**Hand-over note after the customer visit: palletizing robot**

The client is a specialist maker of palletizing equipment that sells through dealers. Its end customers fill paint and adhesive pails and still stack them by hand. It wants a four-axis palletizing robot arm on its own floor stand, complete with a gripper for full pails and empty pallets. Volume: 300 a year.

**Work**
- 160 kg at the tool face, gripper included.
- Pails: 300 mm across, 370 mm tall, up to 25 kg, arriving in rows of three at 330 mm centres.
- Pallets: 1,219 × 1,016 mm, open-ended, up to 30 kg.
- Gripper centre to reach 2.6 m from the waist axis, from a pallet on the floor to a pail carried over a 1.5 m stack, with no dead sector round the robot.
- Load level within 0.5°; each drop within 1 mm of the last.
- Six cycles a minute, two shifts; a loaded quarter turn in 2 s.

**Fitting in**
- Tool face to ISO 9409-1-200-6-M12. Dealers fit other grippers, up to 70 kg m² about the tool axis, and want half a turn in 2 s.
- Stand within 1.4 m square, cables aside. Everything together under 2.8 t, for dealers' hoists.
- Supply: 200 V three-phase, 8 kW; air at 6 bar. The control cabinet is a separate job.
- Dust and spilled product.

**Safety and service**
- ISO 10218-1. A waist overrun at full speed and load must be caught even if the controller fails.
- No dropped load when power or air fails.
- Positions kept through a four-week shutdown.
- A dealer's fitter changes any motor on site without dismantling the arm.

The maker has a general machine and fabrication shop with finishing and assembly, and the usual outside suppliers of castings, forgings, mouldings, gears, electronics and heat treatment.

The designer's answer:

## From the stack to the link lengths

The hardest point is a pail carried over a finished stack. The cups' lips hang 548 mm under the wrist pivot, so with 50 mm to spare the pivot must stand at 1,500 + 370 + 548 + 50 = 2,468, say 2,470 mm.

I take links of 1,270 and 1,420 mm, with offsets of 250 mm at the shoulder and 250 mm at the wrist. The controller stops the arms 22° short of straight, which leaves a chord of 2,641 mm. The shoulder is 880 mm above the robot's foot. A 450 mm stand lifts it to 1,330 mm, so the pivot rises 1,140 mm and the reach there is √(2,641² − 1,140²) + 500 = 2,880 mm. Without the stand, the upper arm's 15.5° upward limit leaves only 2,250 mm. Over a pallet on the floor the reach is about 3,050 mm.

## Where the weight and the drives go

| Question | Chosen | Alternative | Why the alternative loses |
|---|---|---|---|
| Keeping the load level | Two rods and a triangle | Driven wrist tilt | One more motor, reducer and brake at the arm's end, always holding 160 × 9.81 × 0.25 = 392 N m |
| Driving the upper arm | Crank at the shoulder, push rod | Drive at the elbow | 96 kg of motor and reducer adds 96 × 9.81 × 1.27 = 1,200 N m to the lower arm |
| Holding the lower arm | Spring balancer | Drive alone | 6,300 N m at full reach, against 4,790 rated |
| Stopping the waist | Sliding block, folding tubes | Fixed block | Lug and block would take about 9° from each end of the circle |
| Air and signals at the tool | Rotary union with slip rings | Looped hoses | They would twist over two turns |

The crank stays parallel to the upper arm, so a counterweight on its tail follows the arm's moment at every angle. A 6020 ball bearing between crank and lower arm takes the push rod's pull off the two shoulder reducers.

The balancer has two nested springs, together about 38 N/mm. At full reach it pulls about 16 kN on a 247 mm lever. That takes about 4,000 N m and leaves 2,300 to the drive.

## What each axis needs

Drive torque is motor torque × ratio × 0.8.

| Axis | Needed | Drive, rated / peak | Reducer rating |
|---|---|---|---|
| Waist | 5,900 N m in a turn | 4,070 / 10,230 | 4,900 |
| Lower arm | 2,300 held | 4,790 / 12,040 | 4,900 |
| Upper arm | 2,850 held | 4,790 / 12,040 | 4,900 |
| Tool | 70 × 3.14 = 220 | 550 / 1,510 | 980 |

For the waist I estimate 3,750 kg m² at full reach. A quarter turn in 2 s asks 1.57 rad/s², hence 5,900 N m. Two such turns in a 10 s cycle average 5,900 × √(4/10) = 3,730 N m, only 8% inside the 4,070 rated, and without the motor's own rotor. Both inertias have to be worked out before release; if they ask more, the waist needs a larger motor. The reducer supplier must confirm the peaks.

Both shoulder drives use the same 5.5 kW motor and 171:1 reducer, so dealers stock one set. Twelve M16 screws on a 184 mm circle hold each output. At 140 kN each and 0.15 friction they carry about 23 kN m, nearly twice the peak.

## Castings, and where aluminium pays

At 300 a year the hollow links suit sand casting: patterns are affordable, and cores make the cable ways. This asks for 1.5° of draft, 3 mm of stock on seats and walls of 12 to 14 mm.

The upper arm is split 275 mm from the elbow. Behind the joint, ductile iron carries the elbow bearings and the push rod's fork. Ahead of it, aluminium saves weight where it costs most. Load and wrist bend the beam there by about 2,800 N m; over 310 cm³ that is 9 MPa.

| Pieces | Material | Process |
|---|---|---|
| Pedestal | S235 plate | Cut, welded; table ground and drilled |
| Base, counterweight | Grey iron | Sand cast, milled |
| Turning head, shoulder plates, lower arm, crank, push rod, rear rod, elbow casing, balancer cradle and can | Ductile iron | Sand cast, milled or bored; main seats jig-ground |
| Upper arm, triangle, front rod, wrist housing, tool drum | Aluminium A356, T6 | Sand cast, milled or bored, jig-ground |
| Pivot shafts, pins | 42CrMo4 | Turned |
| Spur gears | 16MnCr5 | Hobbed, case-hardened |
| Balancer springs | Spring steel | Coiled, peened, preset |
| Gripper frame | 6063 section, 5052 sheet | Sawn; laser-cut, bent |
| Pallet hooks, covers, brackets | Sheet steel | Laser-cut, some bent |

## Levelling rods

The rear rod's lever on the triangle is 351 mm at best, but only 120 mm with the lower arm level. The 392 N m then puts 3.3 kN in the rod, so tilt is largest at the ends of the range. This rod is also bowed nearly 60 mm to pass the far motor. A bow gives more than a straight bar, so it is ductile iron; the front rod is aluminium.

## Catching a waist overrun

A lug under the head pushes a steel block along a pocket in the base. At 181° the block meets a 40 × 3.5 mm tube, which should fold over 90 mm at about 120 kN: 10.8 kJ, and near 12 kJ with friction. The arm at 140°/s carries ½ × 3,750 × 2.44² = 11.2 kJ. The margin is thin, and it holds only with the drive's power cut: a motor still pushing at peak adds 10,230 × 0.32 rad = 3.3 kJ. As the tube folds, the lug swings on to 19° past the half turn and ends up bearing on one corner, about 12 mm from the block's edge. Tube and block are renewed after a hit. With the motor still pushing, tube and friction must take 11.2 + 3.3 = 14.5 kJ, and a margin for the estimated inertia: the tube needs a thicker wall, and block, lug and pocket must be worked out for its force and tried in a crash.

## Gripper

Three 220 mm suction plates stand at 330 mm centres. For pallets, a hook swings down at each end, clears the pallet by 24 mm and reaches about 50 mm into it. The load hangs outboard of the hook's shaft, so it turns the hook shut. A sprung pin locks the hook until air withdraws it. The pails need a catch of their own: sprung bars under their rims, which only air opens. They go in the row's own 30 mm gaps and at its ends, as four rows across a pallet stand only (1,219 − 4 × 300) ÷ 3 = 6 mm apart, and share the hook locks' valve, since all eight slip rings are taken. Their room there and over a hooked pallet, and their weight within the 30 kg left, have to be worked out.

## Cables and hoses

The waist reducer is hollow, with an 88 mm tube. The harness hangs in a loop inside the stand and rises about 1 m along the waist axis, which spreads the ±180° twist. It then runs inside both arms, tied to cast tongues behind hand holes. At the wrist, the union hangs in a 75 mm bore.

## Assembly and service

1. Weld and face the pedestal; bolt on the base, waist reducer and stop.
2. Lower the head on; add the waist motor and balancer cradle.
3. Sling the lower arm with its balancer between the cheeks, then the crank. Slide in both shoulder drives. The crank's drive centres itself on the hub bearing before its cheek bolts are tightened.
4. Add upper arm, push rod, counterweight, triangle and rods.
5. Hang the bench-built wrist, pull in the harness, fit the gripper.

Every motor is held by four screws. The waist motor stands close under the balancer, so its way out must be tried. The brakes are in the motors, so before a shoulder motor comes out, the upper arm is hung from the dealer's hoist by a sling close behind the wrist. One motor is changed at a time, with the gripper on and empty, the upper arm about level and the lower arm leaning at least 30° forward: near upright it could tip either way, as the sling only pulls up. If a dead motor can't take the arm there, the hoist does, with that motor's brake released. Both arms then still bear down on the sling: the lower arm with 6,300 − 105 × 9.81 × 1.27 = 4,990 N m against the balancer's 4,000 or so, the upper arm with 2,850 − 105 × 9.81 × 1.42 = 1,390. At 30° the lower arm still has 4,990 × sin 30° = 2,500 N m against the balancer's 8.5 kN × 0.178 m = 1,500. Even without the balancer the sling carries only 4,990 ÷ 1.27 = 3,930 N, so one for 1 t comes with the robot.

## Check against the brief

| Target | Verdict |
|---|---|
| 160 kg | Static torques met; three pails and a 55 kg gripper make 130 kg |
| Rows of three pails; pallets | Met in size without the pail catch, whose room is still to be worked out; grip to be tested |
| 2.6 m, floor to over the stack | Met: 2.88 m at the worst height |
| No dead sector | Met: ±180° |
| Level within 0.5° | To be tested; estimate 0.2° over most of the range, 0.38° at its ends |
| Drops within 1 mm | To be tested; waist gear play gives about 0.3 mm, and the reducers' lost motion, to be had from their suppliers, comes on top |
| Six cycles, 2 s quarter turn | To be tested; the waist's average torque has 8% in hand on the estimated inertia. Life over two shifts isn't shown: reducers, bearings and springs have to be worked out |
| Tool face | Met: six M12 on 200 mm, 125 mm pilot, 12 mm pin |
| 70 kg m², half turn in 2 s | Met: 220 of 550 N m, 180 of 305°/s |
| Stand within 1.4 m | Met: 1.2 m |
| Under 2.8 t | Met: budget 2,315 kg; the pieces as drawn come to about 2,465 |
| 200 V, 8 kW, 6 bar | Voltage met: 200 V motors. Power missed at the peak: the waist alone draws 5,900 × 1.57 ÷ 0.8 = 11.6 kW, so the cabinet must store energy for it on the drivers' link. Air: 5.5 bar reaches the valve island at 300 Nl/min; the ejectors' demand is still to be added up |
| Dust and spills | To be tested; the arm's pivots are greased behind lip seals, but the balancer's trunnions run in self-lubricating bushes without seals, which must be added |
| ISO 10218-1, waist overrun | Missed by about 2.5 kJ if the drive still pushes at peak; to be tested with the power cut, as the lug ends up on one corner and the block's neck may yield. The rest of the standard isn't shown yet, and must be gone through with the cabinet's maker |
| No dropped load | Pallets: met by lock and geometry. Pails: missed until they have their catch, as non-return valves hold only while the lids seal. Arm: the brakes' holding torque is still to be confirmed |
| Four weeks unpowered | Met with a fresh battery: 4 Ah at 4 × 1 mA lasts 1,000 h, or 41 days. Nights and weekends without power drain it too, so it must be renewed before a shutdown |
| Motor change on site | To be tested, with the arm in its sling; the waist motor has little room under the balancer |

Other weak spots: the forward pad stops a jog or a sagging arm, not a full-speed run. A limit switch would trip too late: with about 6,300 ÷ 9.81 × 1.27 = 816 kg m² the lower arm carries 2.43 kJ at 140°/s, and a brake of the motor's 35 N m takes 2,430 ÷ (35 × 171 − 2,300) = 0.66 rad, or 38°, which pallets on the floor at 2.6 m cannot spare. So the cabinet's maker is to build in a speed monitor, apart from the controller, that reads the lower arm's encoder. It drops the drivers' contactor and the brakes' relays, as the stop button does, while the arm can still stop short of the pad. The stopping distance grows with the square of the speed, so with d degrees left it allows at most 140 × √(d ÷ 38) °/s, or 72°/s at 10°. The relays' delay takes off more: the final limits have to be set from measured stops, and cost some speed near the pad. Both balancer springs reach about 765 MPa and rely on peening and presetting; the spring maker must work out their fatigue life. The counterweight and balancer can may have casting voids, so the first castings are to be checked by ultrasound or sawn up. Head and lower arm are awkward to machine without a boring mill: the client has to say whether it has one, or they go to an outside shop.

The model that follows lacks the stronger waist stop, the pail catch and the seals on the balancer's trunnions, and all three hold up its release. So do the waist's inertias, until they are worked out, and the speed monitor, until the cabinet has it and its limits are set.

design.py (build123d, millimetres) builds the pieces and their assembly, and ends with product, the parts list, where each made piece names the folder of its shop programs. Its other words: bodies: what moves as one, the first standing still; joins: how the copies of a body hold; joints: a tree, each at 0 in the pose drawn; after: joints that move first; stops: copies that meet at the end of a range; loops: pins that close a linkage; couples: gears, screws, belts and cables; followers: pushed along until they touch; springs: their two ends; order: each copy with the way it comes from, and how far; show: about six seconds of the product at work; stands: false if it is held, hung or bolted down; mounted: what a wall, door or bench holds; pushed: stays until it is moved on; yearly: how many are made in a year; spec: the ratings, loads, sizes and flows of such a product; drives: what moves each axis; tools: tool points with their payload; harnesses: wires and cables with their ends, holds and runs, cut to length; tolerances: datums, sizes and fits that matter, by piece. Part 1 of 6:

FILE: design.py
"""Four-axis palletizing robot for 160 kg, on its pedestal, with a pail and pallet gripper."""

import math
from collections import namedtuple
from functools import cache

from build123d import *


Ring = namedtuple("Ring", "size length pcd angles")  # cap screws on a circle
Motor = namedtuple("Motor", "flange pilot bolts shaft collar reach key body cap cap_length")
Cut = namedtuple("Cut", "kind places d depth more")


def spaced(count, start=0):
    return tuple(start + 360 * k / count for k in range(count))


# Axes and links. Each link lies in its own XZ plane; y runs across the robot, near side negative.
PEDESTAL_H = 450
SHOULDER_X, SHOULDER_H = 250, 880
LOWER_ARM, UPPER_ARM = 1270, 1420
TOOL_X, TOOL_Z = 250, -350
TAIL = (-500, -25)
FRONT_LEVER = (402, 280)
REAR_LEVER = (-330, 120)
LEAN, DROOP = 6.5, 23.5
S_RANGE, L_RANGE, U_RANGE, T_RANGE = (-180, 180), (-45, 90), (-15.5, 120), (-360, 360)

# Foundry, machine shop and ISO 4762 screws of class 12.9, which go in with a sealing thread locker
DRAFT, STOCK, LEAD_IN = 1.5, 3, 1
CAST_CHAMFER = STOCK + 1  # round a face that is milled, so that 1 mm of it stays
EDGE_BREAK, PLATE_CHAMFER = 0.3, 2  # on cut edges that a hand meets, and on the pedestal's torch-cut plates
SLIP, PLAY, PRESS = 0.04, 0.08, 0.05  # clearance of pins, clearance of large spigots, interference
PITCH = {3: 0.5, 4: 0.7, 5: 0.8, 6: 1, 8: 1.25, 10: 1.5, 12: 1.75, 16: 2, 20: 2.5}
TAP_DRILL = {3: 2.5, 4: 3.3, 5: 4.2, 6: 5, 8: 6.8, 10: 8.5, 12: 10.2, 16: 14, 20: 17.5}
CLEAR = {3: 3.4, 4: 4.5, 5: 5.5, 6: 6.6, 8: 9, 10: 11, 12: 13.5, 16: 17.5, 20: 22}
SCREW_HEAD = {3: 5.5, 4: 7, 5: 8.5, 6: 10, 8: 13, 10: 16, 12: 18, 16: 24, 20: 30}
SINK = {6: 11, 8: 15, 10: 18, 12: 20, 16: 26, 20: 33}
HEX_KEY = {3: 2.5, 4: 3, 5: 4, 6: 5, 8: 6, 10: 8, 12: 10, 16: 14, 20: 17}
DOWEL_D, DOWEL_L = 10, 24
DIAMOND_L, DIAMOND_LAND, DIAMOND_WAIST, DIAMOND_PRESS = 26, 2, 7, 0.02  # diamond pins: the length, which fills both blind holes, the width of the two lands, the size across the relief, the shank's interference
BUMPER, FORWARD_PAD, BUFFER = (40, 20, 8, 14), (40, 30, 8, 14), (63, 32, 10, 20)  # urethane stops: diameter, height, thread and its length

# Pedestal
TABLE_HALF, TABLE_CORNER, TABLE_T, TABLE_HOLE, LIFT_HOLE = 470, 95, 49.5, 400, 392
SKIRT_TOP, SKIRT_FOOT, SKIRT_T = (425, 80), (520, 140), 12
SOLE_HALF, SOLE_CORNER, SOLE_T, SOLE_HOLE, ANCHOR = 600, 186, 20, 900, (565, 310)  # eight M20 floor anchors stand outside the skirt

# Base, from the pedestal's top
FOOT_HALF, FOOT_WAIST, FOOT_T, FOOT_BOLT, FOOT_DOWEL, FOOT_EYE = 385, 340, 35, (335, 275), 318, 255
BASE_R, BASE_ROOM_R, BASE_RIM_R, BASE_H, BASE_RIM_T = 255, 234, 345, 290, 22
BOX_X, BOX_HALF, BOX_Z, BOX_WALL, BOX_DEPTH = -420, 150, (16, 280), 22, 125
WAIST_SEAT, WAIST_FACE = 225, 300
# Two clamps hold the ends of the harness's loop at the waist, the lower one on a bar across the base
CLAMP, CLAMP_BORE, CLAMP_SCREWS = (71, 30, 58), 38, ((-26, 0), (26, 0))  # DIN 3015-1, group 5
CLAMP_BAR, CLAMP_BAR_SCREWS, CLAMP_Z, MAST = (-128, -98, 18, 42), ((-111, -24), (-111, 24)), 68, (24, 385)
RAIL_R, RAIL_T, RAIL_SPAN, RAIL_SCREWS = (314, 358), 15, (-88, 66), Ring(8, 30, 652, (-82, -4, 18, 40))
DOGS, DOG_R, DOG_HALF, DOG_T, DOG_SCREWS = (-64, 56), 400, 24, 8, Ring(8, 40, 652, (-2.5, 2.5))
LONG_CAM, SHORT_CAM, CAM_R, CAM_SCREWS = (-58, -15), (23, 31), 342, Ring(8, 40, RAIL_SCREWS.pcd, (-48, -26, 27))
DRAIN_BOSS, DRAIN_Z = 296, 195

STOP_X, STOP_FLOOR, STOP_WIDTH, STOP_WALL, STOP_TRAVEL, STOP_PLAY = -305, 244, 60, 35, 48, 0.4
STOP_HALF, STOP_TONGUE, WAIST_LUG = 45, (2, 46, 23, 65), (250, 20, -6)  # tongue: from x, to x, half width, top; lug: inner radius, half width, underside
CRUSH_TUBE, CRUSH_SCREW = (40, 3.5, 130), 10  # outside, wall and length; the screw's distance from the outer end
STOP_END = STOP_TRAVEL + STOP_HALF + CRUSH_TUBE[2]
STOP_RIB, STOP_RIB_HALF = 9, 105  # beside the reducer's well, where the block's tail bears on it, the pocket's inner wall stands further in
STOP_GUIDE = STOP_WIDTH / 2 - STOP_RIB
KEEPER, KEEPER_T, KEEPER_SINK, KEEPER_SCREWS = (-72, 0, 190), 15, 7, [(-46, y) for y in (-90, -30, 30, 90)]  # from x, to x, half length
# An axis is at zero when a 10 mm pin passes through the reamed holes of both its links
S_ZERO, R_ZERO, T_ZERO, T_ZERO_Z = (286, 110), (-208, -40), (148, 135), -200

# Connector plate, from its middle on the face of the box
PANEL_T, PANEL_HALF = 6, (146, 128)
SOCKETS = {"arms": (30, 45), "turns": (-32, 45), "signal": (-94, 45)}
SOCKET_HOLE, SOCKET_HOLES, SOCKET_BODY, SOCKET_FLANGE = (35, 82), (32, 103), (43, 93), (43, 113, 4)  # heavy-duty connector, size 16 B
SOCKET_OUT, SOCKET_IN, PLUG_LENGTH = 29, 8, 100
AIR_INLET, AIR_THREAD, AIR_HOSE, EARTH_STUDS = (103, 15), 20, (10, 7), ((103, 80), (76, 104))
HATCH_Z, HATCH, HATCH_HOLE, HATCH_HOLES, HATCH_T = -66, (248, 80), (216, 60), (233, 56), 4
BOARD_AT, BOARD_SIZE, BOARD_HOLES, BOARD_T, STANDOFF = (-60, 0), (70, 44), (60, 34), 1.6, 12
BATTERY_AT, BATTERY_SIZE, BATTERY_HOLES = (55, 0), (62, 34, 18), 76

# Waist reducer, hollow, 4900 N m, with its spur stage
S_FLANGE_D, S_FLANGE_T, S_SPIGOT_D, S_OUT_D, S_LENGTH, S_INPUT_D, S_RATIO = 514, 35, 450, 400, 160, 150, 37.34
S_CASE_BOLTS, S_OUT_BOLTS = Ring(12, 60, 485, spaced(16, 11.25)), Ring(16, 90, 350, spaced(16, 180)[:13])
S_MODULE, S_TEETH, S_MOTOR_AT, S_GEAR_Z, S_GEAR_T, S_GEAR_BORE, S_GEAR_SCREWS = 2.5, (104, 26), 135, 20, 25, 116, Ring(8, 40, 134, spaced(6))
S_CENTRES, S_TUBE = S_MODULE * sum(S_TEETH) / 2, (100, 88, 262)
S_TUBE_SEAL, T_TUBE_SEAL = (95, 120, 12), (80, 100, 10)
BACKLASH, PINION_OVERLAP, KEYWAY_DEPTH = 0.2, 3, 3.3

# Turning head, from the waist reducer's output face; rows are z, y0, y1, x0, x1, corner radius
AXIS = (SHOULDER_X, SHOULDER_H - WAIST_FACE)
HEAD_R, HEAD_SKIRT, HEAD_PILOT, DECK, S_PAD, GEAR_ROOM = 297, 13, 7, 84, 100, 58
CHEEK_R, CHEEK_IN, CHEEK_OUT, CHEEK_BORE, CHEEK_BOLTS = 254, 230, 268, 390, Ring(12, 30, 456, spaced(24, 45)[:19])
HEAD_ROWS = [(60, -290, 290, -290, 290, 278), (130, -290, 290, -290, 293, 278), (205, -290, 290, -290, 322, 265), (305, -289, 289, -290, 392, 215),
             (410, -284, 284, -290, 456, 125), (458, -279, 279, -290, 482, 78)]
HEAD_ROOM = [(40, -262, 262, -330, 262, 245), (130, -262, 262, -330, 265, 245), (205, -256, 256, -330, 290, 232), (305, -234, 234, -330, 360, 170),
             (410, -233, 233, -330, 426, 80), (490, -233, 233, -330, 468, 30)]
# The head's wall is open to the back; inside, a gusset ties each end to the deck's bolt ring
WALL_END, GUSSET_T, GUSSET_TOE, GUSSET_TOP, GUSSET_R = 70, 28, 200, (270, 230), 36  # the toe is y, the top y and z
CABLE_WINDOW, CABLE_WINDOW_D, TONGUE_AT = (-78, -320), 100, 255
HEAD_STOP, HEAD_STOP_ANGLE = (407, 10, 446), 96  # the pad stands square to the lower arm, and gives half its height before the arm comes to the head's lip
# The buffers meet just past the ends of the ranges: the lower arm leaning back, the upper arm raised, and the two arms folded
BACK_STOP, RAISED_STOP = -46, -16
ANVIL_ANGLE, ANVIL_R, ANVIL_Y, RAISED_AT, RAISED_Y = -58, 195, (-78, -5), (-668, -271), -122
EAR_Y = 328
SENSOR_X, SENSOR_Z, SENSOR_LENGTH, SENSOR_T, SENSOR_SCREWS = -380, 17, 92, 5, ((-270, -18), (-270, 18))
BRACKET_Y, BRACKET_T, BRACKET_FOOT, BRACKET_SCREWS = 46, 5, (62, 122, 48), ((76, 78), (108, 78))
BRACKET_TIES = (148, 350), (255, 300)

# Shoulder drives; z is the distance from the robot's middle
PLATE_FACE, PLATE_BOSS, PLATE_BOSS_R, PLATE_RECESS, PLATE_RECESS_R, PLATE_BORE = 290, 324, 188, 312, 150, 220
PLATE_PARTING = CHEEK_OUT - STOCK + CAST_CHAMFER
ADAPTER_D, ADAPTER_SCREWS, ADAPTER_NOSE, MOTOR_Y = 268, Ring(8, 20, 246, spaced(12, 15)), 292, 334
R_OUT_Y, R_SEAT_Y, R_FLANGE_D, R_FLANGE_T, R_SPIGOT_D, R_OUT_D, R_LENGTH, R_PILOT, R_RATIO = 160, 250, 370, 30, 320, 250, 125, 5, 171
R_CASE_BOLTS, R_OUT_BOLTS, INPUT_SEAL = Ring(12, 55, 345, spaced(12, 15)), Ring(16, 150, 184, spaced(12, 15)), (55, 80, 10)
# A 6020 between crank and lower arm takes the push rod's pull off the reducers. Its inner ring floats on the journal, and the crank's drive
# has room in its cheek to centre itself on this bearing before the cheek bolts are tightened
HUB_BEARING, HUB_FLOAT, CHEEK_FLOAT = (100, 150, 24), 2, 0.5
GUARD_X, GUARD_END, GUARD_Z, GUARD_Y, GUARD_T, GUARD_SCREWS = -198, -30, 90, (430, 545), 3, ((-42, 450), (-42, 525))
APRON_FOOT, APRON_SCREWS = (-330, 345, 527), [(y, z) for y in (-65, 5) for _, z in GUARD_SCREWS]

# Servo motors with 180 and 130 mm flanges
BIG = Motor(180, 114.3, Ring(12, 30, 200, spaced(4, 45)), 35, 24, 79, (10, 8, 45), 215, 100, 80)
SMALL = Motor(130, 110, Ring(8, 30, 145, spaced(4, 45)), 24, 14, 55, (8, 7, 32), 125, 84, 40)
# O-rings are mean diameter and cord; a cord's groove is width and depth
MOTOR_RING, S_RING, R_RING, HUB_RING, R_CASE_RING, T_CASE_RING, T_MOTOR_RING = (122, 3), (304, 3), (224, 3), (143, 3), (326, 2), (216, 2), (106.5, 2.5)
GROOVE = {3: (4, 2.3), 2.5: (3.3, 2), 2: (2.7, 1.5)}
MOTOR_FLANGE_T, END_WASHER_T, SOCKET_OFF, SOCKET_SIDE, SOCKET_DROP = 16, 5, 32, 30, 62

# Lower arm; rows are x, y0, y1, z0, z1, edge radius
LOWER_PARTING, LOWER_WALL, LOWER_HUB_R, LOWER_NEAR, ELBOW_R = 120, 14, 160, -82, 88
FORK_IN, FORK_OUT = (108, 146), (166, 210)  # near, far
LOWER_ROWS = [(0, -78, 152, -126, 126, 22), (90, -78, 152, -116, 116, 22), (200, -78, 153, -96, 96, 22), (340, -78, 154, -89, 89, 22), (840, -80, 155, -88, 88, 22),
              (1000, -112, 176, -84, 76, 22), (1150, -154, 202, -78, 75, 22), (LOWER_ARM, -158, 204, -74, 74, 22)]
HUB_HOLE, CORE_VENT = 112, 56
LOWER_SLOT, CROTCH = (-5, 85), 915
STOP_LUG, STOP_LUG_Y, FOLDED_AT, FOLDED_ANGLE, FOLDED_Y = ((215, -82), (305, -30)), -150, (230, 124), 135, -116
STRAIGHT_PADS = [(793, y, 86.5 + y * math.tan(math.radians(DRAFT)) - 1.5) for y in (-46, 46)]  # meet the tail of the straightened upper arm
SPRING_PIN, SPRING_PIN_Y = (0, 250), 160

# Crank and counterweight, in the frame of the upper arm
CRANK_PARTING, WEIGHT_PARTING, CRANK_IN, CRANK_HUB_R, WEIGHT_X, PAD_X, WEIGHT_GRIP = -130, -161, -86, 146, -680, -632, 114
JOURNAL_END = CRANK_IN - HUB_BEARING[2]
CRANK_WING = [(WEIGHT_X + 20, -326, -112, -184, -138, 14), (-590, -296, -112, -164, -120, 14), (-510, -222, -112, -140, -98, 14), (-400, -186, -112, -116, -76, 14),
              (-200, -164, -112, -98, -60, 14), (-90, -158, -112, -104, -66, 14)]
WEIGHT_ROWS = [(-935, -230, -72, -225, -52, 26), (-905, -282, -70, -248, -50, 26), (-850, -344, -70, -260, -55, 24), (-770, -388, -70, -260, -66, 22), (WEIGHT_X + STOCK, -390, -70, -260, -80, 20)]
WEIGHT_BOLTS, WEIGHT_DOWELS = [(y, z) for y in (-227, -161) for z in (-115, -200)], ((-293, -160), (-95, -160))
WEIGHT_SLOTS = ((-128, 222), (-194, 218), (-260, 198), (-326, 138))  # y and depth of cores that keep the walls within the foundry's limit
WEB_HOLES, WEIGHT_EYE = ((-182, -18), (-552, -196)), (WEIGHT_PARTING, -157)
CLEVIS_R, CLEVIS_IN, CLEVIS_OUT = 58, 35, 66

# Rods and their pivots; taper roller bearings and seals are bore, outside, width
EYE_R, EYE_W, EYE_GAP, BOW, PUSH_W, PUSH_HOLE = 48, 62, 4, 190, 132, (985, 150)
# The rear rod is bowed, and clears the far motor while the lower arm lies on its forward stop
REAR_SHANK, REAR_KNEE = (38, 50), (430, 60, 600)  # shank: width and depth; knee: distance from the lower eye, rise and radius
ROD_BEARING, ELBOW_BEARING, WRIST_BEARING = (40, 68, 19), (70, 110, 25), (50, 80, 20)  # 32008, 32014 and 32010
ROD_SEAL, ELBOW_SEAL, WRIST_SEAL = (52, 68, 8), (80, 110, 10), (60, 80, 8)
ROD_PAIR = EYE_W - 2 * ROD_SEAL[2]  # across the two bearings of an eye
ELBOW_PLUG, WRIST_PLUG, GREASE_ROOM = (100, 10), (72, 9), 10  # sealing caps that shut the bearings off from the cable ways
SHIM_T = 0.5
PIN_COLLAR, PIN_SHANK, PIN_CAP_D, PIN_CAP_TOP, PIN_RECESS, PIN_FLOOR, PIN_BOLT_SEAT = ROD_SEAL[0], 28, 84, 72, 30, 41, 50
CLEVIS_CAP_D, CLEVIS_CAP_T, CLEVIS_SCREWS = 96, 10, Ring(6, 16, 76, spaced(4, 45))
ELBOW_CAP_D, ELBOW_CAP_T, ELBOW_SCREWS = 138, 16, Ring(10, 25, 108, spaced(6))
WRIST_CAP_D, WRIST_CAP_T, WRIST_SCREWS = 104, 13, Ring(8, 20, 82, spaced(4, 45))

# Upper arm
SPLIT_X, COLLAR_T, COLLAR_HALF, COLLAR_Z, BARREL_R, BARREL_HALF, UPPER_WALL, SLOT_HALF = 275, 38, 107, (2, 186), 64, 118, 12, 30
ELBOW_FACE = (FORK_IN[0] - 4, FORK_IN[1] - 4)
CASING_ROWS = [(-500, -62, 62, -78, 28, 18), (-420, -66, 68, -52, 80, 18), (-310, -76, 86, -14, 128, 20), (-200, -88, 112, 2, 164, 22), (-80, -95, 132, 4, 182, 22),
               (170, -95, 132, 2, 184, 22), (SPLIT_X - 15, -100, 103, 5, 183, 22)]
BEAM_ROWS = [(SPLIT_X + 10, -82, 82, 22, 174, 20), (700, -77, 77, 0, 134, 20), (1080, -70, 70, -30, 90, 20), (1200, -78, 78, -42, 77, 20), (1330, -106, 106, -55, 65, 18), (UPPER_ARM, -114, 114, -60, 60, 16)]
COLLAR_BOLTS, COLLAR_DOWELS = [(y, z) for y in (-95, 95) for z in (32, 73, 114, 155)], ((-45, 18), (45, 18))
COLLAR_SEAT, STRIP = SPLIT_X + COLLAR_T - 11, (20, 145, 5)

# Levelling triangle
TRIANGLE_Y, TRIANGLE_PIN_Y, TRIANGLE_HUB, TRIANGLE_RIB = (255, 319), 263, 232, 10  # the far side
TRIANGLE_HOLES = ((-240, 95), (-130, 50), (120, 75))
ROD_Y, REAR_ROD_Y = TRIANGLE_PIN_Y - EYE_GAP - EYE_W / 2, EAR_Y + EYE_GAP + EYE_W / 2
TRIANGLE_BEARINGS = (TRIANGLE_HUB + ELBOW_SEAL[2], TRIANGLE_HUB + ELBOW_SEAL[2] + 2 * ELBOW_BEARING[2] + TRIANGLE_RIB)
TRIANGLE_END, TRIANGLE_CAP_T = TRIANGLE_BEARINGS[1] + ELBOW_SEAL[2], 22
TRIANGLE_PILOT = (40, 6)  # the nose of the elbow shaft, which centres the cap in its seal
ROD_PAD, ROD_PAD_SCREWS = (UPPER_ARM - 125, UPPER_ARM - 75, 47), (UPPER_ARM - 112, UPPER_ARM - 88)

# Service covers; behind each hand hole the tongue of a cast bar takes a tie of the harness
COVER_D, COVER_T, COVER_HOLE, COVER_SCREWS, POST_LENGTH, POST_AF = 104, 8, 66, Ring(6, 16, 86, spaced(4, 45)), 130, 13
LOWER_COVERS, CASING_COVER, CASING_COVER_Y, BEAM_COVER, BEAM_COVER_Y = (340, 700), (178, 96), 98, (1090, 30), 75
BAR_SIZE, BAR_DEPTH, BAR_TONGUE = (16, 12), 48, (-46, 20)

# Wrist, from its pivot
WRIST_IN, WRIST_OUT, WRIST_BOSS_R, TUB_FRONT, TUB_FLOOR, TUB_BOTTOM = 123, 191, 70, 392, -90, -102
HORN_ROWS = [(-50, 30, 260, 180, 362, 26), (14, -44, 262, 146, 396, 26), (66, -130, 266, 90, 398, 30), (116, -110, 268, 150, 398, 32), (195, 35, 276, 258, 404, 32), (275, 168, 288, 352, 432, 28)]
SILL_X, SILL_Z, SILL_BLEND = (70, 85), -72, 30  # the tub's sill between the ears, and the radius with which it runs into them
HORN_PADS, WRIST_POST = (95, 212), (150, 32)
USER_AT, USER_HALF, USER_T, USER_SOCKETS = (381, 5, -34), (81, 34), 3, (-36, 0, 36)
DRUM_R, DRUM_SEAM, DRUM_BOTTOM, DRUM_WALL, OUTLET_X, OUTLET_HALF, OUTLET_TOP = 174, -188, -328, 10, -296, 92, -214
OUTLET_T, OUTLET_SCREWS, OUTLET_GLAND, GLAND_THREAD = 4, [(x, y) for x in (-278, -196) for y in (-76, 76)], (-240, -10), 32
FLANGE_D, FLANGE_PILOT, FLANGE_RECESS, TOOL_PIN, TOOL_BOLTS = 250, 125, 8, 12, Ring(12, 35, 200, spaced(6))  # ISO 9409-1-200-6-M12
DRUM_PILOT, GRIPPER_PILOT, TOOL_WASHER, T_DRAIN_AT = 110, 100, (13, 30, 6), (112.5, -227)
# Air and signals cross the tool axis in a rotary union with slip rings, which hangs in the cable tube; a strip on the flange turns its rotor
UNION_D, UNION_LENGTH, UNION_FLANGE_T, UNION_ROTOR, UNION_PIN, UNION_PORT, UNION_SCREWS = 58, 80, 5, (42, 115), (6, 100), 20, Ring(5, 16, 98, spaced(2))
DRIVER_X, DRIVER_Z, DRIVER_HALF, DRIVER_T, DRIVER_SCREWS = (25, 49.5), DRUM_BOTTOM + 5, 13, 3, ((44, -6), (44, 6))

# Wrist reducer, hollow, 980 N m, with its spur stage
T_FLANGE_D, T_FLANGE_T, T_SPIGOT_D, T_OUT_D, T_OUT_Z, T_LENGTH, T_INPUT_D, T_RATIO = 250, 20, 210, 184, -253, 93, 120, 36.75
T_CASE_BOLTS, T_OUT_BOLTS = Ring(10, 35, 232, spaced(8)), Ring(12, 100, 150, spaced(6, 30))
T_MODULE, T_TEETH, T_MOTOR_AT, T_GEAR_Z, T_GEAR_T, T_GEAR_BORE, T_GEAR_SCREWS, T_PAD = 2, (76, 34), -115, -144, 20, 92, Ring(6, 30, 106, spaced(6)), -88
T_CENTRES, T_TUBE, T_GEAR_ROOM = T_MODULE * sum(T_TEETH) / 2, (82, 75, 167), -112
T_TUBE_PRESS = 0.09  # the steel tube goes into the warmed aluminium housing, and stays tight when the wrist runs hot

# Spring balancer on the far side, from the shoulder
TRUNNION, CAN_R, CAN_WALL, CAN_NOSE, CAN_TAIL, CAN_BOSS = (-730, -15), 120, 9, 346, -330, 130
CAN_NOSE_R, CAN_STOCK, CAN_LID_T, TRUNNION_CAP_T = 36, 6, 12, 10
CAN_Y = SPRING_PIN_Y + EYE_GAP + EYE_W / 2
CRADLE_HALF, CRADLE_T, CRADLE_FLOOR, EYEBOLT = EAR_Y - CAN_Y, 28, (-256, -204), (-838, -200)
CRADLE_RIB = 70
# Two dowels take the balancer's 18 kN and 2.9 kN m into the head, and six M16 hold the cradle on them. Their holes are reamed through both pieces, bolted together.
CRADLE_BOLTS, CRADLE_GRIP = [(x, z) for x in (-349, -295) for z in (-152, -74, 4)], 25
CRADLE_DOWELS, CRADLE_DOWEL = [(-322, z) for _, z in CRADLE_BOLTS[0:3:2]], (16, 40)
CAN_SCREWS, TRUNNION_SCREWS, TRUNNION_BUSH, ROD_BUSH = Ring(6, 25, 238, spaced(6, 30)), Ring(6, 16, 60, spaced(4, 45)), (40, 50, 15), (35, 45, 30)
# The rod runs in two bushes 250 mm apart, at the ends of a guide that reaches into the springs
GUIDE_D, GUIDE_COLLAR, GUIDE_BORE, GUIDE_X, ROD_WIPER, WIPER_SINK = 56, 66, 40, (101, 391), (35, 45, 7), 4
OUTER_SPRING, INNER_SPRING = (214, 20, 10, 795), (168, 16, 12, 734)  # outside, wire, active coils and free length; wound to opposite hands
# Together 38 N/mm: 6.6 kN with the lower arm upright and 18 kN with it level. A press draws them in until the plate's bolt is tight.
SPRING_SEATS, PISTON_T, PISTON_SINK, EYE_NECK = (-295, 308), 14, 12, 85
SPRING_STEP, SPRING_PLAY = 12, 3  # plate and can centre each spring on a step, and the inner spring stands on the outer one's
ROD_THREAD, ROD_STUD, ROD_FLATS = 20, 60, (30, 55, 85)  # the stud is tightened to 80 kN by the rod's flats: across, from and to
# Off the robot the eye rests on the guide at 476 mm centres, and the lid carries nothing. Two jacking screws in the lid push the plate
# until the trunnion pins go in or come out freely, and are then backed off and locked.
JACK_SCREWS, JACK_NUT, JACK_OUT = Ring(12, 50, 120, spaced(2)), (18, 10.8), 30

# Gripper, from the tool axis at the height of the wrist pivot
CHANNEL_HALF, CHANNEL_T, CHANNEL_BEND, CHANNEL_FOOT = (232, 190), 8, 12, 262
SECTION, RAIL_HALF, RAIL_Z, CROSS_Y, SPLICE_T, SPLICE_BOLT = (40, 80), 580, -440, 506, 6, 238
SPLICE_SCREW, SPLICE_WASHER, SPLICE_NUT = (8, 65), (8.4, 16, 1.6), (13, 6.8)  # the rails are bolted through the channel's legs
DECK_PLATE, DECK_PLATE_T, CUP_X, CUPS, CUP_D, CUP_H = (220, CROSS_Y + 30), 8, 0, (-330, 0, 330), 220, 60
SWING_Y, SWING_SIZE, SWING_LENGTH, SWING_SHAFT, SWING_ARM_X, SWING_ARM_T, SWING_REACH = CROSS_Y + 52, 64, 190, 16, 110, 30, 106
HOOK_HALF, HOOK_T, HOOK_OFFSET, HOOK_TOP, HOOK_LIP, HOOK_SCREWS = 220, 4, 76, 172, (105, 80), (83, 98)
SWING_KEY = (5, 25, 2.3)  # DIN 6885: width, length and depth in the hub
SWING_PORT_X, SWING_PORT = 25, (18, 46)  # elbows on the actuators
# A spring shoots a pin into the arm of each lowered hook, and air draws it back
LOCK_X, LOCK_Y, LOCK_Z, LOCK_R, LOCK_PIN, LOCK_STROKE, LOCK_BOLT_X, LOCK_PORT = (143, 218), (-12, 32), (-56, 36), 38, 12, 16, 155, (200, 48)
# Magnetic switches on actuators and locks tell the controller that each hook is down and each pin home
SWITCH, SWITCH_AT = (10, 24, 7), ((55, -11), (172, 0))
HOSE_TIES = [(x, y) for x in (-115, -65) for y in (100, -220)]
TRAY_Y, TRAY_HALF, TRAY_T, JUNCTION, VALVES = 330, 62, 4, (240, 170, 100), (200, 110, 70)


# Shapes of castings

def near(y, x=0, z=0):
    return Plane((x, y, z), (1, 0, 0), (0, -1, 0))


def far(y, x=0, z=0):
    return Plane((x, y, z), (1, 0, 0), (0, 1, 0))


def top(z, x=0, y=0):
    return Plane((x, y, z), (1, 0, 0), (0, 0, 1))


def under(z, x=0, y=0):
    return Plane((x, y, z), (1, 0, 0), (0, 0, -1))


def front(x, y=0, z=0):
    return Plane((x, y, z), (0, 1, 0), (1, 0, 0))


def back(x, y=0, z=0):
    return Plane((x, y, z), (0, -1, 0), (-1, 0, 0))


def polar(radius, angle, centre=(0, 0)):
    return centre[0] + radius * math.cos(math.radians(angle)), centre[1] + radius * math.sin(math.radians(angle))


def plus(a, b):
    return a[0] + b[0], a[1] + b[1]


def corners_of(size):
    return [(x * size[0] / 2, y * size[1] / 2) for x in (-1, 1) for y in (-1, 1)]


def fourfold(corners):
    return [(x * c - y * s, x * s + y * c, *rest) for c, s in ((1, 0), (0, 1), (-1, 0), (0, -1)) for x, y, *rest in corners]


def outline(corners):
    """A face through corners (x, y) or (x, y, radius)."""
    points, arcs = [Vector(*c[:2]) for c in corners], []
    for k, (corner, p) in enumerate(zip(corners, points)):
        radius = corner[2] if len(corner) > 2 else 0
        a, b = (points[k - 1] - p).normalized(), (points[(k + 1) % len(points)] - p).normalized()
        half = math.radians(a.get_angle(b)) / 2
        leg = radius / math.tan(half)
        arcs.append((p + a * leg, p + (a + b).normalized() * (radius / math.sin(half) - radius), p + b * leg) if radius else (p,))
    return closed(arcs)


def belt(circles):
    """A face like a belt laid anticlockwise round circles (x, y, radius); a negative radius is a hollow."""
    normals = []
    for (x, y, r), (u, v, s) in zip(circles, circles[1:] + circles[:1]):
        normals.append(math.degrees(math.atan2(v - y, u - x) - math.acos((r - s) / math.hypot(u - x, v - y))))
    arcs = []
    for k, (x, y, r) in enumerate(circles):
        sweep = (normals[k] - normals[k - 1]) % 360 - 360 * (r < 0)
        arcs.append([Vector(*polar(r, normals[k - 1] + sweep * t, (x, y))) for t in (0, 0.5, 1)])
    return closed(arcs)


def closed(arcs):
    edges = []
    for arc, following in zip(arcs, arcs[1:] + arcs[:1]):
        if len(arc) == 3:
            edges.append(Edge.make_three_point_arc(*arc))
        edges.append(Edge.make_line(arc[-1], following[0]))
    face = Face(Wire(edges))
    return face if face.normal_at().Z > 0 else closed([arc[::-1] for arc in arcs[::-1]])


def oblong(x0, x1, y0, y1, radius=0):
    return outline([(x0, y0, radius), (x1, y0, radius), (x1, y1, radius), (x0, y1, radius)])


def prism(face, plane, length):
    return Solid.extrude(plane * face, plane.z_dir * length)


def slab(face, plane, up, down=0, edge=0, draft=DRAFT):
    """The face drawn to both sides of a parting plane, with draft and rounded edges."""
    with BuildPart() as part:
        if up:
            extrude(face, amount=up, taper=draft)
        if down:
            add(Solid.extrude_taper(face, (0, 0, down), draft).mirror(Plane.XY))
        if edge:
            levels = part.edges().group_by(Axis.Z)
            fillet([*(levels[-1] if up else []), *(levels[0] if down else [])], edge)
    return plane * part.solid()


def across(face, y0, y1, parting=0, edge=0):
    """A side outline (x, z) drawn from its parting to y0 and y1."""
    return slab(face, near(parting), parting - y0, y1 - parting, edge)


def spun(profile, plane=Plane.XY):
    """A profile (radius, height, corner radius) revolved about the plane's normal."""
    return plane * Solid.revolve(Plane.XZ * outline(profile), 360, Axis.Z)


def barrel(centre, radius, y0, y1, parting=0, edge=5):
    """A round boss across a link, with draft from the parting."""
    slope = math.tan(math.radians(DRAFT))
    ends = [(radius - slope * abs(y - parting), y, edge) for y in (y0, y1)]
    return spun([(0, y0), *ends[:y0 != parting], (radius, parting), *ends[2 - (y1 != parting):], (0, y1)], far(0, *centre))


def even(rows, count):
    """Rows at even steps, on curves through the given ones that never overshoot."""
    rates = [[(v - u) / (b[0] - a[0]) for u, v in zip(a, b)] for a, b in zip(rows, rows[1:])]
    slopes = [rates[0], *([2 * p * q / (p + q) if p * q > 0 else 0 for p, q in zip(a, b)] for a, b in zip(rates, rates[1:])), rates[-1]]
    for i in range(count):
        x = rows[0][0] + (rows[-1][0] - rows[0][0]) * i / (count - 1)
        k = max(j for j in range(len(rows) - 1) if rows[j][0] <= x)
        h = rows[k + 1][0] - rows[k][0]
        t = (x - rows[k][0]) / h
        yield [(1 + 2 * t) * (1 - t) ** 2 * a + t * (1 - t) ** 2 * h * p + t * t * (3 - 2 * t) * b + t * t * (t - 1) * h * q
               for a, b, p, q in zip(rows[k], rows[k + 1], slopes[k], slopes[k + 1])]


def body(rows, parting=0, upright=False, count=16):
    """A smooth solid through rounded sections (x, y0, y1, z0, z1, radius) that lean in from the parting; upright swaps x and z."""
    slope, wires = math.tan(math.radians(DRAFT)), []
    for at, y0, y1, v0, v1, r in even(rows, count):
        a, b = slope * (parting - y0), slope * (y1 - parting)
        corners = [(y0, v0 + a, r), (parting, v0, 0), (y1, v0 + b, r), (y1, v1 - b, r), (parting, v1, 0), (y0, v1 - a, r)]
        section = top(at) * outline([(v, y, c) for y, v, c in corners]) if upright else front(at) * outline(corners)
        wires.append(section.outer_wire())
    return Solid.make_loft(wires)


def inside(rows, wall):
    return [(x, y0 + wall, y1 - wall, z0 + wall, z1 - wall, max(r - wall, 8)) for x, y0, y1, z0, z1, r in rows]


# Machined features. Each is cut into the piece that is being built and noted in CUTS, from which the programs are written.
# A place is a plane on the finished face, with its normal toward the tool.

CUTS = []


def spots(plane, points):
    return [Plane(plane.from_local_coords(p), plane.x_dir, plane.z_dir) for p in points]


def around(plane, ring):
    return spots(plane, [polar(ring.pcd / 2, a) for a in ring.angles])


def facing(point, y, angle, lean=0):
    """A place (x, z) on a link's edge, with its normal at the angle from x toward z, and leaning toward y with the draft."""
    x, z = polar(1, angle)
    return Plane((point[0], y, point[1]), (-z, 0, x), (x, math.tan(math.radians(lean)), z))


def swung(point, angle):
    """A point (x, z) of a link that has turned forward by the angle."""
    return plus(polar(point[0], -angle), polar(point[1], 90 - angle))


def turn(plane, angle):
    return Plane(plane.location * Rot(0, 0, angle))


def cut(kind, places, tool, d, depth, more=0):
    places = places if isinstance(places, list) else [places]
    CUTS.append(Cut(kind, places, d, depth, more))
    add([place * tool for place in places], mode=Mode.SUBTRACT)


def faced(places, d, hole=0, high=STOCK):
    """A round face, with a cast hole in its middle."""
    cut("face", places, Solid.make_cylinder(d / 2, high + 1), d, high, hole)


def skimmed(place, x0, x1, y0, y1, high=STOCK):
    """A flat face within a rectangle."""
    cut("skim", place, prism(oblong(x0, x1, y0, y1, 10), Plane.XY, high + 1), 0, high, (x0, x1, y0, y1))


def bored(places, d, depth, cast=None, kind="seat"):
    """A bored or honed seat with its lead-in, or a plain "opening", from a cast hole."""
    r = d / 2
    cut(kind, places, spun([(0, -depth), (r, -depth), (r, -LEAD_IN), (r + LEAD_IN, 0), (0, 0)]), d, depth, d - 2 * STOCK if cast is None else cast)


def drilled(seats, size, depth, sink=0):
    """Clearance holes under the screws' seats, with a counterbore above them."""
    cut("drill", seats, Solid.make_cylinder(CLEAR[size] / 2, depth, under(0)), CLEAR[size], depth, sink)
    if sink:
        sunk(seats, size, sink)


def sunk(seats, size, height):
    cut("sink", seats, Solid.make_cylinder(SINK[size] / 2, height), SINK[size], height)


def drill_point(d, depth):
    return [(0, -depth - d / 2 / math.tan(math.radians(59))), (d / 2, -depth)]


def blind_hole(place, d, depth):
    cut("drill", place, spun([*drill_point(d, depth + 0.5), (d / 2, 0), (0, 0)]), d, depth)


def tapped(places, size, engaged):
    """Threads for screws that go in so far; in a thin wall they run through."""
    depth, core = engaged + 2 * PITCH[size], TAP_DRILL[size]
    cut("tap", places, spun([*drill_point(core, depth + 3 * PITCH[size]), (core / 2, -depth), (size / 2, -depth), (size / 2, 0), (0, 0)]), size, depth)


def dowelled(places, depth=DOWEL_L / 2 + 1, spare=2, d=DOWEL_D):
    """Reamed holes; the drill goes deeper by the spare."""
    core = d - (0.2 if d <= 13 else 0.5)
    floor = [*drill_point(core, depth + spare), *[(core / 2, -depth)] * bool(spare)]
    cut("ream", places, spun([*floor, (d / 2, -depth), (d / 2, 0), (0, 0)]), d, depth, spare)


def spigot(place, d, height, outer):
    """A spigot with its lead-in, cleared to the outer diameter."""
    r = d / 2
    cut("spigot", place, spun([(r - LEAD_IN, 0), (r, -LEAD_IN), (r, -height), (outer / 2, -height), (outer / 2, 0)]), d, height, outer)


def cored(place, d, depth):
    """A cast hole that leaves stock for a bore of d."""
    cut("core", place, Solid.make_cylinder(d / 2 - STOCK, depth + 2 * STOCK + 2, place.offset(-depth - STOCK - 1)).moved(place.location.inverse()), d - 2 * STOCK, depth)


def turned(outside, bore=(), edge=0.5):
    """A piece of bar from steps (diameter, from z, to z), with its corners chamfered."""
    def chain(steps):
        return [(d / 2, z) for d, z0, z1 in steps for z in (z0, z1)]

    low, high = outside[0][1], outside[-1][2]
    corners, profile = chain(outside) + chain(bore or [(0, low, high)])[::-1], []
    for k, (r, z) in enumerate(corners):
        a, b = (Vector(*corners[(k + n) % len(corners)]) - Vector(r, z) for n in (-1, 1))
        if r and b.cross(a).Z > 0 and min(a.length, b.length) > 1.5 * edge:
            profile += [(r + v.X, z + v.Y) for v in (a.normalized() * edge, b.normalized() * edge)]
        else:
            profile.append((r, z))
    CUTS.append(Cut("turn", [], 0, 0, profile))
    add(spun(profile))


S_PAD_PLANE = top(S_PAD, *polar(S_CENTRES, S_MOTOR_AT))
T_PAD_PLANE = top(T_PAD, *polar(T_CENTRES, T_MOTOR_AT, (TOOL_X, 0)))
PANEL_PLANE = back(BOX_X, 0, sum(BOX_Z) / 2)
BASE_CLAMP, MAST_CLAMP = back(CLAMP_BAR[0] - 2 * BRACKET_T, 0, CLAMP_Z), near(BRACKET_Y, *MAST)
USER_PLANE = front(*USER_AT)
SWITCH_SEATS = [top(z, *p) for z, p in zip((SWING_SIZE / 2, LOCK_Z[1]), SWITCH_AT)]
USER_SCREWS = [(x * (USER_HALF[0] - 10), y * (USER_HALF[1] - 10)) for x in (-1, 1) for y in (-1, 1)]
# Grease enters each reducer at the motor's end, and leaves by a plug at the other end of its case; base and drum have a hole for it
S_GREASE, R_GREASE, T_GREASE = top(DECK, 0, -110), top(MOTOR_Y, 101), top(TUB_FLOOR, *polar(72, 45, (TOOL_X, 0)))
S_DRAIN = far((S_SPIGOT_D - PLAY) / 2, 0, DRAIN_Z - WAIST_FACE)
R_DRAIN = back(-(R_SPIGOT_D - PLAY) / 2, 0, R_OUT_Y + 28)
T_DRAIN = Plane(Rot(0, 0, T_DRAIN_AT[0]) * front((T_SPIGOT_D - PLAY) / 2, 0, T_DRAIN_AT[1]).location)
# The pivots are greased behind their bearings. Their seals' lips point outward, so that they keep dirt out and lift to let the old grease go
ELBOW_GREASE = [facing((0, abs(y) * math.tan(math.radians(DRAFT)) + 2 - ELBOW_R), y, -90, math.copysign(DRAFT, y))
                for y in (way * (face - ELBOW_SEAL[2] - ELBOW_BEARING[2] - GREASE_ROOM / 2) for way, face in zip((-1, 1), ELBOW_FACE))]
TRIANGLE_GREASE, EYE_GREASE, PUSH_GREASE = under(-92, 0, sum(TRIANGLE_BEARINGS) / 2), top(EYE_R + 1), under(-EYE_R - 1)
# Seats of the buffers, on the lower arm and on the head
HORN_ANGLE = ANVIL_ANGLE + BACK_STOP - 90
BACK_SEAT = facing(swung((ANVIL_R, -BUFFER[1]), -HORN_ANGLE), sum(ANVIL_Y) / 2, HORN_ANGLE + 90, -DRAFT)
FOLDED_SEAT = facing(polar(-BUFFER[1], FOLDED_ANGLE, FOLDED_AT), FOLDED_Y, FOLDED_ANGLE, -DRAFT)
RAISED_SEAT = facing(plus(AXIS, swung(RAISED_AT, RAISED_STOP)), RAISED_Y, 90 - RAISED_STOP).offset(-BUFFER[1])
FORWARD_SEAT = facing(HEAD_STOP[::2], HEAD_STOP[1], HEAD_STOP_ANGLE)
STRAIGHT_SEATS = [facing((x, z), y, 90, -DRAFT) for x, y, z in STRAIGHT_PADS]
CRUSH_SCREWS = [(0, way * (STOP_END - CRUSH_SCREW)) for way in (-1, 1)]
# A pilot centres each link on its reducer, and a diamond pin clocks it
S_DOWEL_AT = 11.25
S_DOWEL, R_DOWEL, T_DOWEL = polar(S_OUT_BOLTS.pcd / 2, S_DOWEL_AT), (R_OUT_BOLTS.pcd / 2, 0), (T_OUT_BOLTS.pcd / 2, 0)
PANEL_SCREWS = [(x * (BOX_HALF - 12), y * (PANEL_HALF[1] - 8)) for x, y in ((-0.6, -1), (0.6, -1), (1, 0), (0.6, 1), (-0.6, 1), (-1, 0))]
FOOT_BOLTS = fourfold([FOOT_BOLT, FOOT_BOLT[::-1]])
FOOT_DOWELS = [(0, FOOT_DOWEL), (0, -FOOT_DOWEL)]
BOARD_SCREWS, HATCH_SCREWS = corners_of(BOARD_HOLES), corners_of(HATCH_HOLES)
SOCKET_SCREWS = [plus(centre, p) for centre in SOCKETS.values() for p in corners_of(SOCKET_HOLES)]
BATTERY_SCREWS = [plus(BATTERY_AT, (x * BATTERY_HOLES / 2, 0)) for x in (-1, 1)]


# Castings as they leave the sand, with stock on the faces that are machined

@cache
def base_skin():
    ear = [(FOOT_WAIST, 110, 60), (FOOT_HALF, 190, 40), (FOOT_HALF, 305, 30), (305, FOOT_HALF, 30), (190, FOOT_HALF, 40), (110, FOOT_WAIST, 60)]
    rim, end = BASE_H - BASE_RIM_T, STOP_END + STOP_WALL
    ledge = [(STOP_X + KEEPER[0] - 4, BOX_HALF - 30, 20), (STOP_X - STOP_WIDTH / 2 - 18, end, 16), (STOP_X + STOP_WIDTH, end, 30), (-150, 220, 0)]
    with BuildPart() as part:
        add(slab(outline(fourfold(ear)), top(-STOCK), FOOT_T + STOCK, edge=6))
        add(spun([(0, 10), (304, 10), (300, FOOT_T + 10, 6), (BASE_R, FOOT_T + 10, 16), (BASE_R, 175, 40), (290, 210, 30), (290, rim, 12), (BASE_RIM_R, rim, 4),
                  (BASE_RIM_R - 1, BASE_H + STOCK), (0, BASE_H + STOCK)]))
        chamfer(part.faces().sort_by(Axis.Z)[-1].edges(), CAST_CHAMFER)
        add(prism(oblong(-BOX_HALF, BOX_HALF, *BOX_Z, 18), front(BOX_X - STOCK), 260))
        chamfer(part.faces().sort_by(Axis.X)[0].edges(), CAST_CHAMFER)
        add(slab(outline(ledge + [(x, -y, r) for x, y, r in ledge[::-1]]), top(STOP_FLOOR - 18), BASE_H + STOCK - STOP_FLOOR + 18, edge=8))
        add(Solid.make_cone(26, 22, 56, far(DRAIN_BOSS - 56, 0, DRAIN_Z)))
    return part.part


@cache
def base_casting():
    bore, well = S_SPIGOT_D / 2 - STOCK, S_FLANGE_D / 2 + 6
    with BuildPart() as part:
        add(base_skin())
        add(spun([(0, -10), (BASE_ROOM_R + 4, -10), (BASE_ROOM_R, WAIST_SEAT - 60, 10), (bore, WAIST_SEAT - 42, 5), (bore, WAIST_SEAT + STOCK), (well, WAIST_SEAT + STOCK, 3),
                  (well + 3, BASE_H + 10), (0, BASE_H + 10)]), mode=Mode.SUBTRACT)
        for roof, depth in ((BOX_Z[1] - BOX_WALL, 42), (STOP_FLOOR - 20, BOX_DEPTH)):
            add(prism(oblong(BOX_WALL - BOX_HALF, BOX_HALF - BOX_WALL, BOX_Z[0] + BOX_WALL, roof, 20), back(BOX_X + depth), depth + 10), mode=Mode.SUBTRACT)
        add(slab(oblong(STOCK - STOP_WIDTH / 2, STOP_GUIDE - STOCK, STOCK - STOP_END, STOP_END - STOCK, 10), under(BASE_H + 5, STOP_X), BASE_H + 5 - STOP_FLOOR - STOCK, edge=4),
            mode=Mode.SUBTRACT)
        add(prism(oblong(-105, 105, 30, 178, 20), front(BOX_X + 60), 200), mode=Mode.SUBTRACT)  # cable way
        add(prism(oblong(*CLAMP_BAR, 4), near(218), 436))
    return part.part

@cache
def head_casting():
    window, lever, motor = plus(AXIS, CABLE_WINDOW), plus(AXIS, REAR_LEVER), polar(S_CENTRES, S_MOTOR_AT)
    cheek = belt([(*AXIS, CHEEK_R), (50, 290, 30), (190, 280, 30)])
    tail = belt([(*plus(AXIS, (0, -60)), 170), (112, 205, 30), (180, 205, 34)])
    root = belt([(190, 200, 26), (250, 283, 26)])
    rib = belt([(AXIS[0] + 240, AXIS[1] - 10, 13), (440, 440, 13), (484, 470, 13)])
    ear = belt([(*lever, 52), (-90, 410, 42), (60, 340, 40), (190, 685, 130)])
    pad = belt([(*lever, 45), (-93, 422, 28), (-42, 422, 28), (-42, 610, 28)])
    pocket = outline([(-108, 418, 24), (-32, 418, 24), (-32, 636, 60), (-53, 728, 20), (-108, 728, 24)])
    anvil = outline([(*swung(p, -ANVIL_ANGLE), r) for *p, r in ((162, 0, 4), (274, 0, 0), (252, 54, 0), (162, 22, 8))])
    seat = [RAISED_SEAT.from_local_coords((x, 0)) for x in (-40, 36)]
    post = outline([(*swung(p, 90 - HEAD_STOP_ANGLE), r) for *p, r in ((-27, 0, 4), (-27, -26, 8), (-8, -96, 0), (26, -62, 0), (54, 0, 0))])
    ledge = outline([(seat[0].X, seat[0].Z, 6), (seat[1].X, seat[1].Z, 4), (seat[1].X, 62, 10), (-275, 36, 10), (-258, 36), (-258, 62), (-215, 62), (-215, DECK - 2)])
    gusset = [(GUSSET_TOE - 24, DECK - 5, 0), (GUSSET_TOP[0], DECK - 5, 0), (*GUSSET_TOP, 0), (GUSSET_TOE, DECK, GUSSET_R), (GUSSET_TOE - 24, DECK, 0)]
    with BuildPart() as part:
        add(body(HEAD_ROWS, upright=True))
        add(body(HEAD_ROOM, upright=True), mode=Mode.SUBTRACT)
        add(prism(outline([(-400, 30), (WALL_END, 30), (WALL_END, 180, 80), (18, 290, 80), (18, 520), (-400, 520)]), near(400), 800), mode=Mode.SUBTRACT)
        add(spun([(0, -HEAD_PILOT - STOCK), (214, -HEAD_PILOT - STOCK), (216, HEAD_SKIRT, 8), (HEAD_R, HEAD_SKIRT, 4), (HEAD_R, DECK, 3), (0, DECK)]))
        for way in (1, -1):
            add(slab(cheek, near(-way * CHEEK_IN), *(CHEEK_OUT + STOCK - CHEEK_IN, 0)[::way]))
            add(slab(tail, near(-way * 240), *(PLATE_BOSS - 240, 0)[::way], edge=12))
            add(slab(root, near(-way * 210), *(32, 0)[::way]))
            add(slab(rib, near(-way * 232), *(30, 0)[::way], edge=8))
            add(prism(outline([(way * y, z, r) for y, z, r in gusset]), front(WALL_END), GUSSET_T))
        add(prism(post, near(HEAD_STOP[1] + 32, *HEAD_STOP[::2]), 64))
        add(slab(ear, near(CHEEK_IN + 2), 0, 33, edge=8))
        add(slab(pad, near(250), 0, EAR_Y + STOCK - 250, edge=3))
        add(slab(oblong(-90, 90, -90, 90, 20), S_PAD_PLANE.offset(-20), 20 + STOCK))
        add(spun([(0, DECK - 5), (76, DECK - 5), (74, S_PAD + STOCK), (0, S_PAD + STOCK)]))
        for side in (near, far):
            add(spun([(0, 205), (CHEEK_BORE / 2 - STOCK, 205), (CHEEK_BORE / 2 - STOCK, CHEEK_OUT + STOCK), (CHEEK_R + 2, CHEEK_OUT + STOCK), (CHEEK_R + 4, 340), (0, 340)], side(0, *AXIS)), mode=Mode.SUBTRACT)
            add(spun([(0, 215), (CABLE_WINDOW_D / 2 - 4, 215), (CABLE_WINDOW_D / 2, PLATE_BOSS - 10), (CABLE_WINDOW_D / 2 + 10, PLATE_BOSS + 2), (0, PLATE_BOSS + 2)], side(0, *window)), mode=Mode.SUBTRACT)
            add(Solid.make_cylinder(CABLE_WINDOW_D / 2 - 4, 70, side(0, *window).offset(150)), mode=Mode.SUBTRACT)
        add(spun([(0, -20), (S_OUT_D / 2 - STOCK, -20), (S_OUT_D / 2 - STOCK, -STOCK), (142, -STOCK), (140, GEAR_ROOM, 6), (S_TUBE[0] / 2 - STOCK, GEAR_ROOM), (S_TUBE[0] / 2 - STOCK, S_PAD + 10), (0, S_PAD + 10)]),
            mode=Mode.SUBTRACT)  # gear room
        add(Solid.make_cylinder(40, S_PAD + 10, top(4, *motor)), mode=Mode.SUBTRACT)
        add(spun([(226, 5), (276, 5), (272, 58, 10), (194, 58, 6), (194, 24, 6), (226, 24, 4)]) - Solid.make_cylinder(52, DECK, top(0, *motor)), mode=Mode.SUBTRACT)
        add(slab(pocket, near(CHEEK_IN - 4), 0, 52, edge=10), mode=Mode.SUBTRACT)
        add(prism(oblong(WAIST_LUG[0], HEAD_R - 1, -WAIST_LUG[1], WAIST_LUG[1], 4), top(WAIST_LUG[2]), GEAR_ROOM + 12))
        add(prism(anvil, near(ANVIL_Y[1], *AXIS), ANVIL_Y[1] - ANVIL_Y[0]))
        add(prism(ledge, near(RAISED_Y + 36), 72))
    return part.part


@cache
def plate_casting():
    """Shoulder plate: z is the distance from the robot's middle, and the tongue points along +x."""
    inner, seat = PLATE_BORE / 2 - STOCK, R_SPIGOT_D / 2 - STOCK
    with BuildPart() as part:
        add(spun([(0, R_SEAT_Y - STOCK), (CHEEK_BORE / 2 + STOCK - 1, R_SEAT_Y - STOCK), (CHEEK_BORE / 2 + STOCK, CHEEK_OUT - STOCK), (CHEEK_R - CAST_CHAMFER, CHEEK_OUT - STOCK),
                  (CHEEK_R, PLATE_PARTING), (CHEEK_R - 1, PLATE_FACE, 5), (PLATE_BOSS_R + 3, PLATE_FACE, 8), (PLATE_BOSS_R, PLATE_BOSS, 10), (0, PLATE_BOSS)]))
        tongue = slab(outline([(60, -170, 20), (290, -104, 20), (290, 104, 20), (60, 170, 20)]), top(PLATE_FACE - 10), PLATE_BOSS - PLATE_FACE + 9, edge=10)
        add(tongue & Solid.make_cone(CHEEK_R - 1, CHEEK_R - 3, 60, top(PLATE_FACE - 12)))
        add(spun([(0, 240), (seat, 240), (seat - 2, 289, 5), (inner - 1, 289), (inner - 2, PLATE_RECESS + STOCK), (PLATE_RECESS_R - 4, PLATE_RECESS + STOCK, 3), (PLATE_RECESS_R + 4, PLATE_BOSS + 4), (0, PLATE_BOSS + 4)]), mode=Mode.SUBTRACT)
    return part.part


def hub_recess(place):
    return spun([(0, STOCK), (R_OUT_D / 2 - STOCK - 0.6, STOCK), (R_OUT_D / 2 - STOCK, 12), (0, 12)], place)


def seat_corners(seat, y, half):
    """The ends of a buffer's drafted seat, as (x, z) where it leaves its parting at y."""
    middle = seat.origin + seat.y_dir * ((y - seat.origin.Y) / seat.y_dir.Y)
    return [((middle + seat.x_dir * s).X, (middle + seat.x_dir * s).Z) for s in (-half, half)]


def tie_bar(cover):
    """Spans the hollow beside a hand hole, with a tongue behind the hole."""
    (wide, thick), (root, tip) = BAR_SIZE, BAR_TONGUE
    x, y, z = cover.offset(-BAR_DEPTH).origin
    with BuildPart() as part:
        add(prism(oblong(root - wide / 2, root + wide / 2, -thick / 2 - 1, thick / 2 + 1, 4), top(z - 100, x, y), 200))
        add(prism(oblong(-thick / 2, thick / 2, -wide / 2, wide / 2, 4), front(x + root, y, z), tip - root))
    return part.part


LOWER_HOLES, CASING_HOLE, BEAM_HOLE = [far(R_OUT_Y, x) for x in LOWER_COVERS], near(-CASING_COVER_Y, *CASING_COVER), far(BEAM_COVER_Y, *BEAM_COVER)
BEAM_BAR = BEAM_HOLE.offset(-32)  # in the narrow beam the harness lies between hole and bar
